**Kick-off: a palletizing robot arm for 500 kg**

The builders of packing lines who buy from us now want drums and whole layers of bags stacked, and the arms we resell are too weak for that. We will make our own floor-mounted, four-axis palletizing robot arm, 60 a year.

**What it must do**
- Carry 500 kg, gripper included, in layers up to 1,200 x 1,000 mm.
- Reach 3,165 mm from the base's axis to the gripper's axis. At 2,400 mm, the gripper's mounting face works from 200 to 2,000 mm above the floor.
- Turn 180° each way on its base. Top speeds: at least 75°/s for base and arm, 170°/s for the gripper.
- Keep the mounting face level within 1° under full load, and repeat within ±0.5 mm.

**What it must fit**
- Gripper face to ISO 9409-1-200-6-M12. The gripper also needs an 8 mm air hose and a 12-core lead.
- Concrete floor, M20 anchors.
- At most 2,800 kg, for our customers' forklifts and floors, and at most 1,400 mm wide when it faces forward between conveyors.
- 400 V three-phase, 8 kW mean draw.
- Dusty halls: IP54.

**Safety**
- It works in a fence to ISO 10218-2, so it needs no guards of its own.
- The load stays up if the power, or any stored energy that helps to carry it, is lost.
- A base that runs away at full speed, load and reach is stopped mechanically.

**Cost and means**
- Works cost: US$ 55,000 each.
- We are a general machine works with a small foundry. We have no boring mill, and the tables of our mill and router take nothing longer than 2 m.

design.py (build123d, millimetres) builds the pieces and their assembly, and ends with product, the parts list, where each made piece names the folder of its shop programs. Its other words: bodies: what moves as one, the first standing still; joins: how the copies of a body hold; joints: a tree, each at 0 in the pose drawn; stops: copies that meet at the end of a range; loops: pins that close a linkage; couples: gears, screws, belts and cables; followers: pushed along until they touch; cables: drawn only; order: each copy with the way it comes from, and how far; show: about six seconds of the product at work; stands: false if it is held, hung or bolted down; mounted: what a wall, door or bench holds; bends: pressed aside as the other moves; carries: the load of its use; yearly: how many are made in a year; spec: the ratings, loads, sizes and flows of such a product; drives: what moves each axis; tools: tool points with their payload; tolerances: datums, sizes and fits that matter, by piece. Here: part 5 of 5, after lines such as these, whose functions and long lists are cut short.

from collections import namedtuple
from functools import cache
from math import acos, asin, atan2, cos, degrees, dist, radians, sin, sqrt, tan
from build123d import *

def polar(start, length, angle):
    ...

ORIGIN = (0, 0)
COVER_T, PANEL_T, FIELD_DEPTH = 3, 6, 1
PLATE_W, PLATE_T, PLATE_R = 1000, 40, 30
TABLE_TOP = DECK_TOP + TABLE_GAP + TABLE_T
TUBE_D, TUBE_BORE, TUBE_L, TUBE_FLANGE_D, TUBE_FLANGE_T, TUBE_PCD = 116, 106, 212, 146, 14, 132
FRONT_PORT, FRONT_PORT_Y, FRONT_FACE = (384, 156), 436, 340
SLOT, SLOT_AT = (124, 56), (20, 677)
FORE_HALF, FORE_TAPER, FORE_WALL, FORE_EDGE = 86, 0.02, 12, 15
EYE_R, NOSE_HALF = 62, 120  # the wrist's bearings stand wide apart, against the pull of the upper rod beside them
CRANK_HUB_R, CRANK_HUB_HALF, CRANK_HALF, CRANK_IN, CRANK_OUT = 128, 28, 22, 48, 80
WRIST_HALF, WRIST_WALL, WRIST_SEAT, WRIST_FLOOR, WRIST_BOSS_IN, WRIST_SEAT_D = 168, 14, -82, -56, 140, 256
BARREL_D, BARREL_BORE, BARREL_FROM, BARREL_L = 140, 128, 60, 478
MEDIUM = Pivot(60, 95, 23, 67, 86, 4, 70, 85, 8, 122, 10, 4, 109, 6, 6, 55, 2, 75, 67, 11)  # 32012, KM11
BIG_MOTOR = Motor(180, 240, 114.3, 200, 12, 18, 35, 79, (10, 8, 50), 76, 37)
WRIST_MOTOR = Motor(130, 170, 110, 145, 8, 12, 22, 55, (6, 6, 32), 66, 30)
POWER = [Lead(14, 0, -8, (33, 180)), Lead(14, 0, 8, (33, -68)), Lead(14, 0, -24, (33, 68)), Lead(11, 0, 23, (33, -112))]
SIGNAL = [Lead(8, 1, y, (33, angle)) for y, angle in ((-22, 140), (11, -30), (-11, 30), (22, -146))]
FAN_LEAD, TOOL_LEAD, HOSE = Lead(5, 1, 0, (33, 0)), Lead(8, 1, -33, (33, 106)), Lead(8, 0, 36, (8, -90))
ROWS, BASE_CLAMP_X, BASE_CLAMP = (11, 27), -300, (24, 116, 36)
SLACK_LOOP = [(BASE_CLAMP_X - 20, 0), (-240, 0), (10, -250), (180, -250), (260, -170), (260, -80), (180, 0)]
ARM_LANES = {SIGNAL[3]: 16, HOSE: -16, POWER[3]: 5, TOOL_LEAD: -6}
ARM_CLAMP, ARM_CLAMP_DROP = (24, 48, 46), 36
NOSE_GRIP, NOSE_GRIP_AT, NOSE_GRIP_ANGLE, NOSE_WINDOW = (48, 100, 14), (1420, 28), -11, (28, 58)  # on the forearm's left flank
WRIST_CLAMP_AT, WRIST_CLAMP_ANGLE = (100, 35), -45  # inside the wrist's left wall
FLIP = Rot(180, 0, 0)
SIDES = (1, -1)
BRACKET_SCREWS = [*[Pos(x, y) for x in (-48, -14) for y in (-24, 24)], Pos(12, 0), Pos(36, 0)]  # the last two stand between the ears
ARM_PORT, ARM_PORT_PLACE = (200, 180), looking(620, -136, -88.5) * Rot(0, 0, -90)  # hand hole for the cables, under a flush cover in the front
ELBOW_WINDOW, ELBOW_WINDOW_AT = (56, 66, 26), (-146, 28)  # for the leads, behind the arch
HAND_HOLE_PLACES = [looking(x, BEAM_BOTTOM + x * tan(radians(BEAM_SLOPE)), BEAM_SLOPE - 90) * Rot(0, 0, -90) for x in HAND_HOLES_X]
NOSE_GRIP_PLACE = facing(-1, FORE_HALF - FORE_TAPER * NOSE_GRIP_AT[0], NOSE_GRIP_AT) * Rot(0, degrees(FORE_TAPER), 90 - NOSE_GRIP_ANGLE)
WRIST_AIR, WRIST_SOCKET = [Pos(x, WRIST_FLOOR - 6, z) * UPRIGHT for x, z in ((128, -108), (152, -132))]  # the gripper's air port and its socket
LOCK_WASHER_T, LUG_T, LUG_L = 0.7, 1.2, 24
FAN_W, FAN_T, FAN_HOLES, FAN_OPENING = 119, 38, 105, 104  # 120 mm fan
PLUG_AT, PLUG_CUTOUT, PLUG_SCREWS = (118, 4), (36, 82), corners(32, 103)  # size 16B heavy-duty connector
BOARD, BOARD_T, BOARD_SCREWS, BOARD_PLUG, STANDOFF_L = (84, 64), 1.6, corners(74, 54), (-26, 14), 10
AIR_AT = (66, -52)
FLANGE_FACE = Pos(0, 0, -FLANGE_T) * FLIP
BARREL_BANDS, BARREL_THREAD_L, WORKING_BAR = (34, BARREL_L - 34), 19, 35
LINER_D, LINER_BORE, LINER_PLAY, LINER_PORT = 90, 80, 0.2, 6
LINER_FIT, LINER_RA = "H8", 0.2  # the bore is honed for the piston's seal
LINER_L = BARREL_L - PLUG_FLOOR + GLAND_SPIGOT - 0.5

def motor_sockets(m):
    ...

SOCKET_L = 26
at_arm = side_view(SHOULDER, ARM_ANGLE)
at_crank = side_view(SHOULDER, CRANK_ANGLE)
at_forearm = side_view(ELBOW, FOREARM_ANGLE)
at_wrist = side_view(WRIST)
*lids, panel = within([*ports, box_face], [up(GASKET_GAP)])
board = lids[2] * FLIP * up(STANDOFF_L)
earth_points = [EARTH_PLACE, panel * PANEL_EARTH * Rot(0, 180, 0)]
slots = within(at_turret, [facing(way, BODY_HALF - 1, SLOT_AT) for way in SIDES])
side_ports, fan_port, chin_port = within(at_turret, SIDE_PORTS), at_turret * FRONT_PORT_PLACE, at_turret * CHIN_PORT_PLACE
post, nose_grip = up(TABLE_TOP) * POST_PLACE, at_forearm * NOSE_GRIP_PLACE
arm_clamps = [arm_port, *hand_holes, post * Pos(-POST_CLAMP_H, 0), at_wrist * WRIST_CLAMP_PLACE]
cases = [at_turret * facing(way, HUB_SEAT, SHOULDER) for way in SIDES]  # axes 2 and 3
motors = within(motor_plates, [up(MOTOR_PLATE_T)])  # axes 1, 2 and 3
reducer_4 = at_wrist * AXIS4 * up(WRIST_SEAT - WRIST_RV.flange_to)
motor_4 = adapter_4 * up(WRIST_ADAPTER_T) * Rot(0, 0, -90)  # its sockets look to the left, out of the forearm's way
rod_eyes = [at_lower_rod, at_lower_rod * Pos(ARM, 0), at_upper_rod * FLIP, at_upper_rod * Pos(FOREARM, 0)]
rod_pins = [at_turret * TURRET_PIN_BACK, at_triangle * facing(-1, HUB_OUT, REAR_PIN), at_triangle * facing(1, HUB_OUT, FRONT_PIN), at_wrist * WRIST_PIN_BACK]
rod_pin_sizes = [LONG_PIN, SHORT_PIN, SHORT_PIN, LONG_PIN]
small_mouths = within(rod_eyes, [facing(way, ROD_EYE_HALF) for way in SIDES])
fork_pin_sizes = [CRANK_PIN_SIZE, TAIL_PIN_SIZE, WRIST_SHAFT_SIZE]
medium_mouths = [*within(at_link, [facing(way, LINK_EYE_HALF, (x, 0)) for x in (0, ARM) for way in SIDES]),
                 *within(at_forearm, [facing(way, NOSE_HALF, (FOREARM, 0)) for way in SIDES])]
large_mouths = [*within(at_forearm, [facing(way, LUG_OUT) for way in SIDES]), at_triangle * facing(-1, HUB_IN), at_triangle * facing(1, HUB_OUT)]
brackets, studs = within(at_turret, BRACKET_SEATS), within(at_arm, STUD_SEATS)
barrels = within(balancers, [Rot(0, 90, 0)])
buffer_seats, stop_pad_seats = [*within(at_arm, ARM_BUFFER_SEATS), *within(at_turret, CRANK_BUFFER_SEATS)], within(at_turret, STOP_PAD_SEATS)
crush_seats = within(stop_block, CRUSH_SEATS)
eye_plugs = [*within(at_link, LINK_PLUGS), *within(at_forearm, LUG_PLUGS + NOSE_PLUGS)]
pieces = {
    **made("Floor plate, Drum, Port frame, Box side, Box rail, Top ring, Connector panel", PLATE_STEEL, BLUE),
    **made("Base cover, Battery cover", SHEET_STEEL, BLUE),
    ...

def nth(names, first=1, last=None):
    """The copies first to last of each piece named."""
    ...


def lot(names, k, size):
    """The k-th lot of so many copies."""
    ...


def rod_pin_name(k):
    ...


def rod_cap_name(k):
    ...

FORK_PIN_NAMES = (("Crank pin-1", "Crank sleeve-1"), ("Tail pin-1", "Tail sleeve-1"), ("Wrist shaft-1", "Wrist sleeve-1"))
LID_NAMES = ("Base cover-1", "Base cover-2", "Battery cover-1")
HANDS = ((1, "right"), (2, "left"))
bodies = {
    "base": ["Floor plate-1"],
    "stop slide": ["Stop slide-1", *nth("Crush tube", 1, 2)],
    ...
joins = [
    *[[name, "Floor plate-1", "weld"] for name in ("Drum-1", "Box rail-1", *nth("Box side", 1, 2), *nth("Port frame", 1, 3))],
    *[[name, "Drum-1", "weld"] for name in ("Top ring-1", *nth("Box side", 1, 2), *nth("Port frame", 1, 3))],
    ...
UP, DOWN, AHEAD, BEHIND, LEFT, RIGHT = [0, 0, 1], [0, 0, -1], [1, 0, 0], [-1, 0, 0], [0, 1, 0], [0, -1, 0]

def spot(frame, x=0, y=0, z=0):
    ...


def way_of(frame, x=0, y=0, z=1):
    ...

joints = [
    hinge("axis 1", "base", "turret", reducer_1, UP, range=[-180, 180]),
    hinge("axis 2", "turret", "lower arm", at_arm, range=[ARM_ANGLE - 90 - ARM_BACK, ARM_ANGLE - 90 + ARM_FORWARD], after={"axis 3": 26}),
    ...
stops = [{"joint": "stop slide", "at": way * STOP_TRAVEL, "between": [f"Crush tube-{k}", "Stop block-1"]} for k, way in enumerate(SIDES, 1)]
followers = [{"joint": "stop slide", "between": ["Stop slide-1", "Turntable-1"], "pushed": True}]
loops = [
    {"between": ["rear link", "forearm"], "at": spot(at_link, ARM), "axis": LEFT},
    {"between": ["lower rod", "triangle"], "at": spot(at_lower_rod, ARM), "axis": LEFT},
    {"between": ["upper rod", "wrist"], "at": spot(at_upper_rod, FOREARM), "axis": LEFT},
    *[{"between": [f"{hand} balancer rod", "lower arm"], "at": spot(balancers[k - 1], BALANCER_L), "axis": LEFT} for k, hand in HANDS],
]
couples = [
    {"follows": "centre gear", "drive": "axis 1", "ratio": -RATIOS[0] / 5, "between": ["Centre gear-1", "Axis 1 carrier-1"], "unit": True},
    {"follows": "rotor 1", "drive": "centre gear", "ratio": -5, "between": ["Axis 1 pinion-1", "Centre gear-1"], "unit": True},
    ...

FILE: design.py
# Rated torque: the motor's, times the ratio, times 0.85, or the reducer's rating if that is less. Peak: 2.5 times as much; on axes 2 and 3 the drives
# limit the motors to 105 of their 120 N m, which is the peak of the reducers. These also bear the 23 kN m of a brake that falls in at speed.
# With the arm level, 500 kg put 10.6 kN m on axis 2, and the balancers leave 3.9 of it to the drive (1.8 the other way when it is empty);
# axis 3 holds 9.2 with the forearm level. Their brakes hold 19 kN m, also if the gas is lost.
# The speeds are top speeds. Above the motor's 1500 rpm (33 degrees a second) the torque falls: at 85 degrees a second axes 2 and 3 have 4.3 kN m
# without end and 10.8 for the seconds of a lift, so the full load reaches that speed within a second, and the empty gripper in half of one.
drives = [
    {"joint": "axis 1", "by": nth("Motor stator, Motor rotor", 1), "rated": 7000, "peak": 17500, "speed": 85, "brake": True},
    {"joint": "axis 2", "by": nth("Motor stator, Motor rotor", 2), "rated": 11000, "peak": 24000, "speed": 85, "brake": True},
    {"joint": "axis 3", "by": nth("Motor stator, Motor rotor", 3), "rated": 11000, "peak": 24000, "speed": 85, "brake": True},
    {"joint": "axis 4", "by": nth("Wrist motor stator, Wrist motor rotor"), "rated": 870, "peak": 2150, "speed": 195, "brake": True},
]


def step(copies, way=None, travel=None, **more):
    return {"put": [copies] if isinstance(copies, str) else copies, **({"from": way, "travel": travel} if way else {}), **more}


def onto(copies, frame, travel):
    """Comes in along the frame's Z."""
    return step(copies, way_of(frame), travel)


def aside(name, steps, *way, **more):
    """Built on the bench, then fitted as one."""
    return [{"group": name, "steps": steps}, step("@" + name, *way, **more)]


def covered(name, frame, k):
    return [onto(name, frame, 60), onto(lot("Cover screw", k, 4), frame, 20)]


def gasket_steps(name, k, frame):
    return [onto(name, frame * FLIP, 20), onto(lot("Gasket spacer", k, 4), frame * FLIP, 10)]


def lid_steps(k, *more):
    frame = lids[k - 1]
    steps = [step(LID_NAMES[k - 1]), *gasket_steps(f"Port gasket-{k}", k, frame), *more]
    return [*aside(f"base cover {k}", steps, way_of(frame), 60), onto(lot("Cover screw", k, 4), frame, 20)]


def clamp_cover_steps(name, k):
    frame = arm_clamps[k - 1]
    steps = [step(f"Arm cable clamp-{k}"), onto(name, frame, 10), onto(lot("Arm clamp screw", k, 2), frame, 20)]
    return [*aside(f"cover with clamp {k}", steps, way_of(frame), 70), onto(lot("Cover screw", 7 + k, 4), frame, 20)]


def sealed(size, k, mouth):
    return [onto(f"{size} seal cover-{k}", mouth, 20), onto(f"{size} seal-{k}", mouth, 12)]


def bearing(size, k, mouth):
    return onto(nth(f"{size} cone, {size} cup", k), mouth, 45)


def shimmed(size, k, mouth):
    return [bearing(size, k, mouth), onto(f"{size} shim-{k}", mouth, 20)]


def eye_plug_steps(first, last):
    return [onto(f"Grease plug-{k}", eye_plugs[k - 19], 12) for k in range(first, last + 1)]


def link_eye(k):
    """Bearing, shim, cover and seal on one side of a fork pivot."""
    mouth = medium_mouths[k - 1]
    return [*shimmed("Medium", k, mouth), *sealed("Medium", k, mouth), onto(lot("Medium cover screw", k, MEDIUM.count), mouth, 25)]


def fork_pin_steps(k):
    (pin, bush), size = FORK_PIN_NAMES[k - 1], fork_pin_sizes[k - 1]
    return [step(pin, RIGHT, size.nut_at + 30), step(lot("Fork pin screw", k, 6), RIGHT, 25), step(bush, LEFT, size.shoulder + 30), step(f"Medium locknut-{k}", LEFT, 20)]


def rod_steps(name, eyes, way):
    inside = [s for k in eyes for s in (bearing("Small", 2 * k - 1, small_mouths[2 * k - 2]), *shimmed("Small", 2 * k, small_mouths[2 * k - 1]), *sealed("Small", k, small_mouths[2 * k - 1]))]
    pinned = [s for k in eyes for pin, cap_at in [(rod_pins[k - 1], rod_eyes[k - 1])] for s in (
        onto(rod_pin_name(k), pin, rod_pin_sizes[k - 1].nut_at + 12), onto(lot("Rod pin screw", k, 4), pin, 25), onto(f"Small locknut-{k}", cap_at, 20),
        onto(f"Small shim-{2 * k - 1}", cap_at, 20), onto(rod_cap_name(k), cap_at, 20), onto(lot("Rod cap screw", k, 6), cap_at, 70), onto(f"Grease plug-{8 + k}", cap_at, 12))]
    return [*aside(name.lower(), [step(name + "-1"), *inside], way, 200), *pinned]


def servo_steps(name, parts, key, gear, screw, frame, way):
    inward = way_of(frame, z=-1)
    return aside(name, [step(parts), step(key, way_of(frame, 1, 0, 0), 15), step(gear, inward, 85), step(screw, inward, 60)], **way)


def big_servo_steps(k, gear):
    frame = motors[k - 1]
    rings = [step(f"Motor plate-{k}"), onto(f"Motor O-ring-{2 * k - 1}", frame * FLIP, 15), onto(f"Motor O-ring-{2 * k}", frame, 15)]
    way = {"path": [[0, 0, 110], [0, -85, 0], [0, 0, 760]]} if k == 1 else {"way": way_of(frame), "travel": 130}
    return [*aside(f"motor plate {k}", rings, **way),
            *servo_steps(f"motor {k}", nth("Motor stator, Motor rotor, Motor brake, Motor encoder", k), f"Motor key-{k}", gear, f"Gear screw-{k}", frame, way),
            onto(lot("Motor screw", k, 4), frame, 800 if k == 1 else 60)]


def shoulder_steps(k):
    out = cases[k - 1]
    return [onto([*nth("Shoulder case, Shoulder carrier, Shoulder seal", k), *lot("Shoulder main bearing", k, 2)], out, 220),
            onto(nth(("Carrier screw", "Crank screw")[k - 1], 1, 12), out, 320),
            onto(f"Shoulder O-ring-{k}", out, 20), onto(f"Shoulder adapter-{k}", out, 40), onto(lot("Adapter screw", k, 16), out, 100),
            onto(lot("Grease plug", k, 4), out, 12), *big_servo_steps(k + 1, f"Shoulder input gear-{k}")]


def balancer_steps(k, hand):
    out, along = studs[k - 1], barrels[k - 1]
    back = along * FLIP
    barrel = [step(f"Barrel plug-{k}"), onto(f"Barrel eye-{k}", back, 20), onto(f"Barrel-{k}", along, 30), onto(f"Eye bush-{k}", out, 40), onto(f"Breather-{k}", back, 15)]
    liner = [step(f"Liner-{k}"), onto(f"Liner O-ring-{k}", back, 15)]
    piston = [step(f"Piston-{k}"), onto(f"Piston seal-{k}", along, 25), step(f"Guide strip-{k}", in_place="wound"), onto(f"Balancer rod-{k}", along, 30)]
    gland = [step(f"Gland-{k}"), onto(nth("Rod seal, Gland O-ring", k), back, 45), onto(f"Guide bush-{k}", back, 45), onto(nth("Wiper, Charging valve", k), along, 20)]
    return [
        *aside(f"{hand} bracket", [step(f"Bracket foot-{k}"), step(lot("Bracket ear", k, 2), UP, 20)], UP, 60), step(lot("Bracket screw", k, len(BRACKET_SCREWS)), UP, 40),
        onto(f"Balancer stud-{k}", out, 30), onto(lot("Stud screw", k, 4), out, 25),
        *aside(f"{hand} balancer", [*barrel, *aside(f"{hand} liner", liner, way_of(along), BARREL_L), *aside(f"{hand} piston", piston, way_of(along), BARREL_L),
                                    *aside(f"{hand} gland", gland, way_of(along), 150), onto(f"Rod eye-{k}", along, 30), onto(f"Eye bush-{k + 2}", out, 40)],
               way_of(out), 120, turn={"at": spot(out), "axis": LEFT, "angle": -14}),
        onto(f"End washer-{k}", out, 15), onto(f"End screw-{k}", out, 25), onto(f"Foot pin-{k}", out, 70), onto(lot("Foot pin screw", k, 2), out, 25)]


order = [
    step("Floor plate-1"), step(nth("Box side", 1, 2), UP, 30), step(nth("Box rail", 1, 2), BEHIND, 160),
    step(nth("Port frame", 1, 3), UP, 30), step("Drum-1", UP, 200), step("Top ring-1", UP, 30),
    step(nth("Deck dowel", 1, 4), UP, 30), step("Base cable clamp-1", UP, 220), step(nth("Base clamp screw", 1, 2), UP, 220),
    step("Toothed washer-1", UP, 220), step("Earth lug-1", UP, 220), step("Earth screw-1", UP, 220),
    *aside("deck", [step([*nth("Axis 1 case, Axis 1 carrier, Centre gear"), *nth("Axis 1 seal, Axis 1 main bearing", 1, 2)]), step("Grease plug-18", DOWN, 12), step("Deck-1", UP, 60),
                    step(nth("Axis 1 case screw", 1, 24), UP, 80)], UP, 160),
    step(nth("Deck screw", 1, 24), UP, 65), step(nth("Zero block dowel, Zero block diamond pin"), UP, 25),
    step("Zero block-1", UP, 25), step(nth("Zero block screw", 1, 2), UP, 40),
    *aside("turntable", [step("Turntable-1"), step(nth("Turret dowel, Turret diamond pin"), UP, 30)], UP, 80),
    step(nth("Turntable screw", 1, 16), UP, 60), step(nth("Grease plug", 16, 17), UP, 12),
    *aside("centre tube", [step("Centre tube-1"), step("Tube O-ring-2", DOWN, TUBE_L), step("Tube O-ring-1", DOWN, 25)], UP, 230),
    step("Grommet-1", UP, 30), step("Grommet ring-1", UP, 15), step(nth("Tube screw", 1, 4), UP, 30),
    *aside("cable post", [step("Cable post-1"), step("Arm cable clamp-4", BEHIND, 10), step(nth("Post clamp screw", 1, 2), AHEAD, 20)], UP, 20), step(nth("Post screw", 1, 2), UP, 25),
    step("Turret-1", UP, 320), *[onto(f"Slot grommet-{k}", slots[k - 1], 30) for k, _ in HANDS],
    # The four screws under the turret's chin take a ratchet.
    step(nth("Turret screw", 1, 2), path=[[0, 0, 60], [260, 0, 0]]), *[step(f"Turret screw-{k}", path=[[0, 0, 60], [0, 260 * way, 0]]) for k, way in zip((3, 4), SIDES)],
    step(nth("Turret screw", 5, 12), UP, 60), step(nth("Buffer", 3, 4), UP, 20),
    *[s for k, seat in enumerate(stop_pad_seats, 1) for s in (onto(f"Stop pad-{k}", seat, 15), onto(lot("Stop pad screw", k, 2), seat, 70))],
    *big_servo_steps(1, "Axis 1 pinion-1"),  # through the turret's open top, as when it is changed
    *aside("arm and crank", [step("Lower arm-1"), *[onto(f"Buffer-{k}", buffer_seats[k - 1], 20) for k in (1, 2)], step("Carrier dowel-1", RIGHT, 30),
                             step("Crank-1", way_of(at_crank, 1, 0, 0), 380),
                             *aside("crank shaft", [step("Crank shaft-1"), step("Carrier dowel-2", LEFT, 30), step("Carrier dowel-3", RIGHT, 30)], LEFT, 180),
                             step(nth("Hub bearing inner, Hub bearing outer"), LEFT, 120)], UP, 480),
    *shoulder_steps(1), *shoulder_steps(2),
    *aside("forearm", [step("Forearm-1"), step("Elbow spacer-1", RIGHT, 160),
                       *[s for k in (1, 2) for mouth in [large_mouths[k - 1]] for s in (onto(f"Lug seal-{k}", mouth, 55), *shimmed("Large", k, mouth), *sealed("Large", k, mouth),
                                                                                      onto(lot("Large cover screw", k, 6), mouth, 30))],
                       *link_eye(5), step("Wrist spacer-1", LEFT, 2 * NOSE_HALF), *link_eye(6), *eye_plug_steps(21, 24),
                       onto("Nose cable grip-1", nose_grip, 20), onto(nth("Nose grip screw", 1, 2), nose_grip, 30)], way_of(at_arm, 1, 0, 0), 220),
    step("Elbow shaft-1", LEFT, 570), step(nth("Elbow shaft screw", 1, 6), LEFT, 30), step("Elbow sleeve-1", RIGHT, 260),
    *aside("triangle", [step("Triangle-1"), *shimmed("Large", 3, large_mouths[2]), *sealed("Large", 3, large_mouths[2]), onto(lot("Large cover screw", 3, 6), large_mouths[2], 30),
                        step("Triangle spacer-1", RIGHT, 110), bearing("Large", 4, large_mouths[3])], RIGHT, 190),

    step("Large locknut-1", RIGHT, 25), step("Large shim-4", RIGHT, 25), step("Triangle cap-1", RIGHT, 25), step(lot("Large cover screw", 4, 6), RIGHT, 30), step("Grease plug-13", RIGHT, 12),
    *aside("rear link", [step("Rear link-1"), *[s for k in range(1, 5) for s in link_eye(k)], *eye_plug_steps(19, 20)], way_of(at_crank, 1, 0, 0), 200), *fork_pin_steps(1), *fork_pin_steps(2),
    *aside("wrist", [step([*nth("Wrist case, Wrist carrier, Wrist seal"), *nth("Wrist main bearing", 1, 2)]), step("Wrist O-ring-1", UP, 20), step("Wrist-1", UP, 40),
                     *aside("wrist adapter", [step("Wrist adapter-1"), step("Wrist adapter O-ring-1", DOWN, 15), step("Wrist motor O-ring-1", UP, 15)], UP, 120),
                     step(nth("Wrist case screw", 1, 12), UP, 60),
                     *servo_steps("motor 4", nth("Wrist motor stator, Wrist motor rotor, Wrist motor brake, Wrist motor encoder"), "Wrist motor key-1", "Wrist input gear-1", "Wrist gear screw-1",
                                  motor_4, {"way": UP, "travel": 130}),
                     step(nth("Wrist motor screw", 1, 4), UP, 35), step(["Grease plug-14", "Air fitting-1"], UP, 15), step("Tool socket-1", UP, 40),
                     step("Arm cable clamp-5", UP, 100), step(nth("Wrist clamp screw", 1, 2), LEFT, 30),
                     *aside("flange", [step("Tool flange-1"), step("Flange dowel-1", UP, 20)], DOWN, 20), step([*nth("Flange screw", 1, 11), "Grease plug-15"], DOWN, 40)], AHEAD, 220), *fork_pin_steps(3),
    *rod_steps("Lower rod", (1, 2), RIGHT), *rod_steps("Upper rod", (3, 4), UP),
    *[s for k, hand in HANDS for s in balancer_steps(k, hand)],
    *aside("panel", [step("Connector panel-1"), onto([*nth("Connector gasket", 1, 2), "Union O-ring-1"], panel, 10),
                     onto(nth("Power connector, Signal connector"), panel, 30), onto("Earth screw seal-1", panel, 10),
                     onto([*nth("Connector screw", 1, 8), "Panel earth screw-1"], panel, 20), step(nth("Connector screw seal", 1, 8), AHEAD, 15),
                     step(nth("Connector nut", 1, 8), AHEAD, 15), onto("Air union-1", panel, 25), step("Union nut-1", AHEAD, 20),
                     *[step(name, AHEAD, 15) for name in ("Toothed washer-2", "Earth lug-2", "Earth nut-1")],
                     *gasket_steps("Panel gasket-1", 4, panel)], BEHIND, 60), step(nth("Panel screw", 1, 4), BEHIND, 20),
    *aside("fan cover", [step("Fan cover-1"), step("Fan-1", BEHIND, 20), step(nth("Fan screw", 1, 4), AHEAD, 20)], AHEAD, 60), step(lot("Cover screw", 6, 4), AHEAD, 20),
    *lid_steps(1), *lid_steps(2),
    *lid_steps(3, onto(nth("Standoff", 1, 4), board, 15), step(nth("Standoff screw seal", 1, 4), LEFT, 10), step(nth("Standoff screw", 1, 4), LEFT, 10),
               onto("Battery board-1", board, 15), onto(nth("Board screw", 1, 4), board, 10)),
    *[s for k, way in zip((1, 2), SIDES) for s in (step(f"Side cover-{k}", path=[[0, -12 * way, 0], [0, 0, 55], [0, -140 * way, 0]]), onto(lot("Cover screw", 3 + k, 4), side_ports[k - 1], 20))],
    *covered("Chin cover-1", chin_port, 7),
    *[s for k, name in enumerate(("Arm cover-1", "Forearm cover-1", "Forearm cover-2"), 1) for s in clamp_cover_steps(name, k)],
    *aside("stop slide", [step("Stop slide-1"), *[onto(f"Crush tube-{k}", seat, 20) for k, seat in enumerate(crush_seats, 1)]], UP, 60),
    step("Stop block-1", UP, 70), step(nth("Stop block screw", 1, 4), UP, 100),
]


def leg(body, frame, d, *points):
    """A cable clamped along one link: straights through the points, and bends of four diameters between them."""
    path = [(frame * Pos(*p)).position for p in points]
    ways = [(b - a).normalized() for a, b in zip(path, path[1:])]
    stations = [(path[0], ways[0])]
    for corner, before, after in zip(path[1:], ways, ways[1:]):
        reach = 4 * d * tan(radians(before.get_angle(after) / 2))
        stations += [(corner - before * reach, before), (corner + after * reach, after)] if reach > 6 else [(corner, (before + after).normalized())]
    return [[body, [round(v, 1) for v in at], [round(v, 3) for v in way]] for at, way in (*stations, (path[-1], ways[-1]))]


def lane(corners, y):
    """The corners of a line that runs y to the left of the one through these."""
    points = [Vector(p) for p in corners]
    sides = [(b - a).normalized().rotate(Axis.Z, 90) for a, b in zip(points, points[1:])]
    return [p + (a + b) * y / (1 + a.dot(b)) for p, a, b in zip(points, sides[:1] + sides, sides + sides[-1:])]


def from_panel(lead, plug, pin, *points):
    """From a pin of a connector, through the clamp, round the slack loop and up the centre tube, to points in the turret."""
    x, y, z = spot(panel, plug[0], plug[1] + pin, PANEL_T - (18 if lead is HOSE else 14))
    low, rise, top = PLATE_T + ROWS[lead.row], 22 * lead.row - 14, polar(ORIGIN, *lead.grommet)
    loop = [(p.X, p.Y, low) for p in lane([*SLACK_LOOP, (rise, 0)], lead.y)[1:]]
    return [*leg("base", Pos(), lead.d, (x, y, z), (x + 40, y, z), (BASE_CLAMP_X - 70, lead.y, low + 14), (BASE_CLAMP_X - 24, lead.y, low), *loop, (rise, -lead.y, low + 4 * lead.d + 6)),
            *leg("turret", Pos(), lead.d, (*top, TABLE_TOP), (*top, TABLE_TOP + 75), *points)]


def from_pin(plug, pin):
    return [spot(panel, plug[0], plug[1] + pin, z) for z in (PANEL_T - 14, -80)]


def into_socket(frame, motor, k, back):
    """The last straight of a power (0) or encoder (1) cable."""
    return [tuple(spot(frame * motor_sockets(motor)[k], z=SOCKET_L + z)) for z in (back, 0)]


def to_motor_1(k):
    corner, socket = into_socket(motors[0], BIG_MOTOR, k, 80)
    return [(corner[0], 20, corner[2]), corner, socket]


def to_shoulder(motor, k):
    """Behind the cable post or past the front of motor 1, out through the slot in the turret's side, and up to the socket."""
    corner, socket = into_socket(motors[motor], BIG_MOTOR, k, 75 + 30 * k)
    side, x, z = (-1, 1)[motor - 1], SLOT_AT[0] + 24 - 26 * k, SLOT_AT[1]
    rise = 125 + 16 * k if side > 0 else x
    return [(rise, side * 70, 490), (rise, side * 130, 600), (x, side * 190, z), (x, side * 370, z), corner, socket]


def hub_lane(lead):
    """Two by two between the crank and the right cup of the hub: the row, and z."""
    row, side = divmod(list(ARM_LANES).index(lead), 2)
    return 14 * row, CRANK_HUB_HALF + 10 + 12 * side


def in_clamp(lead, place, before=50, after=50):
    """A lead's straight through a clamp, which it passes toward -X."""
    return [spot(place, x, ARM_LANES[lead], -ARM_CLAMP_DROP) for x in (before, ARM_CLAMP[0] / 2, -ARM_CLAMP[0] / 2, -after)]


def to_hub(lead):
    row, z = hub_lane(lead)
    return [*in_clamp(lead, arm_clamps[3], 110, 30), (95 - row, -z, 690 + row), (160, -z, 700 + row)]


def through_arms(lead):
    """Beside the crank through the hub, up the lower arm, through the window and over the arch at the elbow, along the forearm and out through the grip beside its nose."""
    y, (row, beside) = ARM_LANES[lead], hub_lane(lead)
    first, last = [in_clamp(lead, place) for place in HAND_HOLE_PLACES]
    turn, out = [spot(NOSE_GRIP_PLACE, 0, y, z) for z in (FORE_TAPER * NOSE_GRIP_AT[0] - FORE_HALF + y, NOSE_GRIP[2] + 46)]
    return [*leg("lower arm", at_arm, lead.d, (230, row - 50, beside), (300, row - 45, beside), *in_clamp(lead, ARM_PORT_PLACE), (960, -12, -y), (1045, -12, -y), (1052, 45, -y)),
            *leg("forearm", at_forearm, lead.d, (*ELBOW_WINDOW_AT, -y), (ELBOW_WINDOW_AT[0], 112, -y), (150, 112, -y), *first, *last, (1120, 84, -y), turn, out, (out[0] + 10, out[1] + 50, out[2]))]


def on_wrist(lead, run, *points):
    """From the loop over the wrist's pivot through the clamp, so far beyond it, and on to these points."""
    (x, y), *straight = [polar(WRIST_CLAMP_AT, length, WRIST_CLAMP_ANGLE) for length in (-100, ARM_CLAMP[0] / 2, run)]
    loop = [(p.X, p.Y, ARM_CLAMP_DROP + WRIST_WALL - WRIST_HALF) for p in lane([(x - 100, y), (x, y), *straight], ARM_LANES[lead])]
    return leg("wrist", at_wrist, lead.d, *loop, *points)


def wrist_socket(lead, k):
    corner, socket = into_socket(at_wrist.inverse() * motor_4, WRIST_MOTOR, k, 46)
    return on_wrist(lead, 50, (corner[0] - 65, corner[1] - 10 - 20 * k, corner[2]), corner, socket)


def wrist_port(lead, place, high):
    x, y, z = place.position
    return on_wrist(lead, 22, (x, y + high + 24, z), (x, y + high, z))


def cable(d, *legs, finish="black rubber"):
    return {"d": d, "finish": finish, "through": [station for stations in legs for station in stations]}


# The cabinet stands apart
# Rails: 400 V three-phase from the four servo drives, 26 A (65 A peak) for axes 1 to 3 and 6 A (15 A peak) for axis 4; 24 V 5 A from the cabinet's supply for
#   the brakes and the fan; 5 V 0.8 A from the drives for the encoders; 3.6 V from the battery board, which keeps the encoders' turns when the power is off.
# Motors 1 to 3: drives 1 to 3, power connector, 4 x 4 mm2 with earth. Motor 4: drive 4, power connector, 4 x 1.5 mm2 with earth.
# Brakes 1 to 4: each drive's 24 V brake output (1 A), a 0.75 mm2 pair in that motor's power cable; without current they hold.
# Encoders 1 to 4: each drive's encoder input, signal connector, four shielded pairs: 5 V, data, battery, and the motor's PTC thermistor, which goes to
#   the drive's temperature input and stops it. Fan: 24 V and its speed signal, which a cabinet input watches, signal connector, 3 x 0.5 mm2.
# Gripper: 24 V 2 A and ten of the cabinet's inputs and outputs, signal connector, 12 x 0.25 mm2 to the socket under the wrist. Its own lead and hose hang from there in a loop.
# The cabinet holds the breakers and fuses. Each cell has a diode against charging, and 100 ohms keep a short to 36 mA.
# Earth: 10 mm2 from the power connector to a screw of its own in the floor plate, and to one in the panel, each on a spot masked from the paint;
#   each motor's earth core bonds the link that carries it.
# The stop buttons, on cabinet and pendant, open both channels of the drives' safe torque off and the brake rail.
POWER_PLUG, SIGNAL_PLUG = [(way * PLUG_AT[0], PLUG_AT[1]) for way in SIDES]
cables = [
    *[cable(lead.d, from_panel(lead, plug, pin, *route)) for k, (leads, plug) in enumerate(((POWER, POWER_PLUG), (SIGNAL, SIGNAL_PLUG)))
      for lead, pin, route in zip(leads, (27, 9, -9), (to_motor_1(k), to_shoulder(1, k), to_shoulder(2, k)))],
    *[cable(lead.d, from_panel(lead, plug, -27, *to_hub(lead)), through_arms(lead), wrist_socket(lead, k))
      for k, (lead, plug) in enumerate(((POWER[3], POWER_PLUG), (SIGNAL[3], SIGNAL_PLUG)))],
    cable(TOOL_LEAD.d, from_panel(TOOL_LEAD, SIGNAL_PLUG, 0, *to_hub(TOOL_LEAD)), through_arms(TOOL_LEAD), wrist_port(TOOL_LEAD, WRIST_SOCKET, 16)),
    cable(FAN_LEAD.d, from_panel(FAN_LEAD, SIGNAL_PLUG, 18, (200, 0, FRONT_PORT_Y), (FRONT_FACE - FAN_T, 0, FRONT_PORT_Y))),
    cable(HOSE.d, from_panel(HOSE, AIR_AT, 0, *to_hub(HOSE)), through_arms(HOSE), wrist_port(HOSE, WRIST_AIR, 22), finish="blue plastic"),
    # The board's lead lies in a loop, so that its cover comes 250 mm out.
    cable(4, leg("base", Pos(), 4, spot(board, *BOARD_PLUG, BOARD_T + 7), spot(board, *BOARD_PLUG, 100), (190, 300, 70), (170, 240, 48), (-200, 240, 48),
                 (-310, 130, 100), *from_pin(SIGNAL_PLUG, -18)[::-1])),
    *[cable(6, leg("base", Pos(), 6, *from_pin(POWER_PLUG, pin), *[spot(point, -LUG_L - back, 0, LOCK_WASHER_T + 4) for back in (30, 0)]), finish="#8fb400 plastic")
      for pin, point in zip((-36, 36), earth_points)],
]

show = [
    {"move": {"axis 1": -50, "axis 2": 55, "axis 3": 55, "axis 4": 50}, "seconds": 1.4},
    {"move": {"axis 2": 66, "axis 3": 68}, "seconds": 0.5},
    {"move": {"axis 2": 30, "axis 3": 25}, "seconds": 0.8},
    {"move": {"axis 1": 55, "axis 4": -145}, "seconds": 1.4},
    {"move": {"axis 2": 74, "axis 3": 62}, "seconds": 0.9},
    {"move": {"axis 1": 0, "axis 2": 0, "axis 3": 0, "axis 4": 0}, "seconds": 1.4},
]

product = {
    "name": "Four-axis palletizing robot, 500 kg", "yearly": 60,
    "pieces": pieces, "bodies": bodies, "joins": joins, "joints": joints, "stops": stops, "followers": followers,
    "loops": loops, "couples": couples, "drives": drives,
    "tools": [{"on": "Tool flange-1", "at": spot(reducer_4 * FLANGE_FACE), "payload_kg": 500}],
    "carries": [{"on": ["Tool flange-1"], "newtons": 4900}], "bends": [["Buffer-1", "Forearm-1"], ["Buffer-2", "Rear link-1"]],
    "cables": cables, "order": order, "show": show, "stands": False, "mounted": ["Floor plate-1"],
    "tolerances": {"Liner": {"general": "ISO 2768-mK", "datums": [[(LINER_D + LINER_BORE) / 4, 0, 0]],
                             "features": [{"at": [LINER_BORE / 2, 0, LINER_L / 2], "size": LINER_FIT, "ra": LINER_RA}]}},
    "spec": {"grams": 2450000, "volts": 400, "watts": 8000, "ip": 54, "mates": [["Tool flange-1", "PCD 200"]],
             "loads": [{"in": name, "bar": WORKING_BAR} for name in nth("Barrel", 1, 2)]},
}
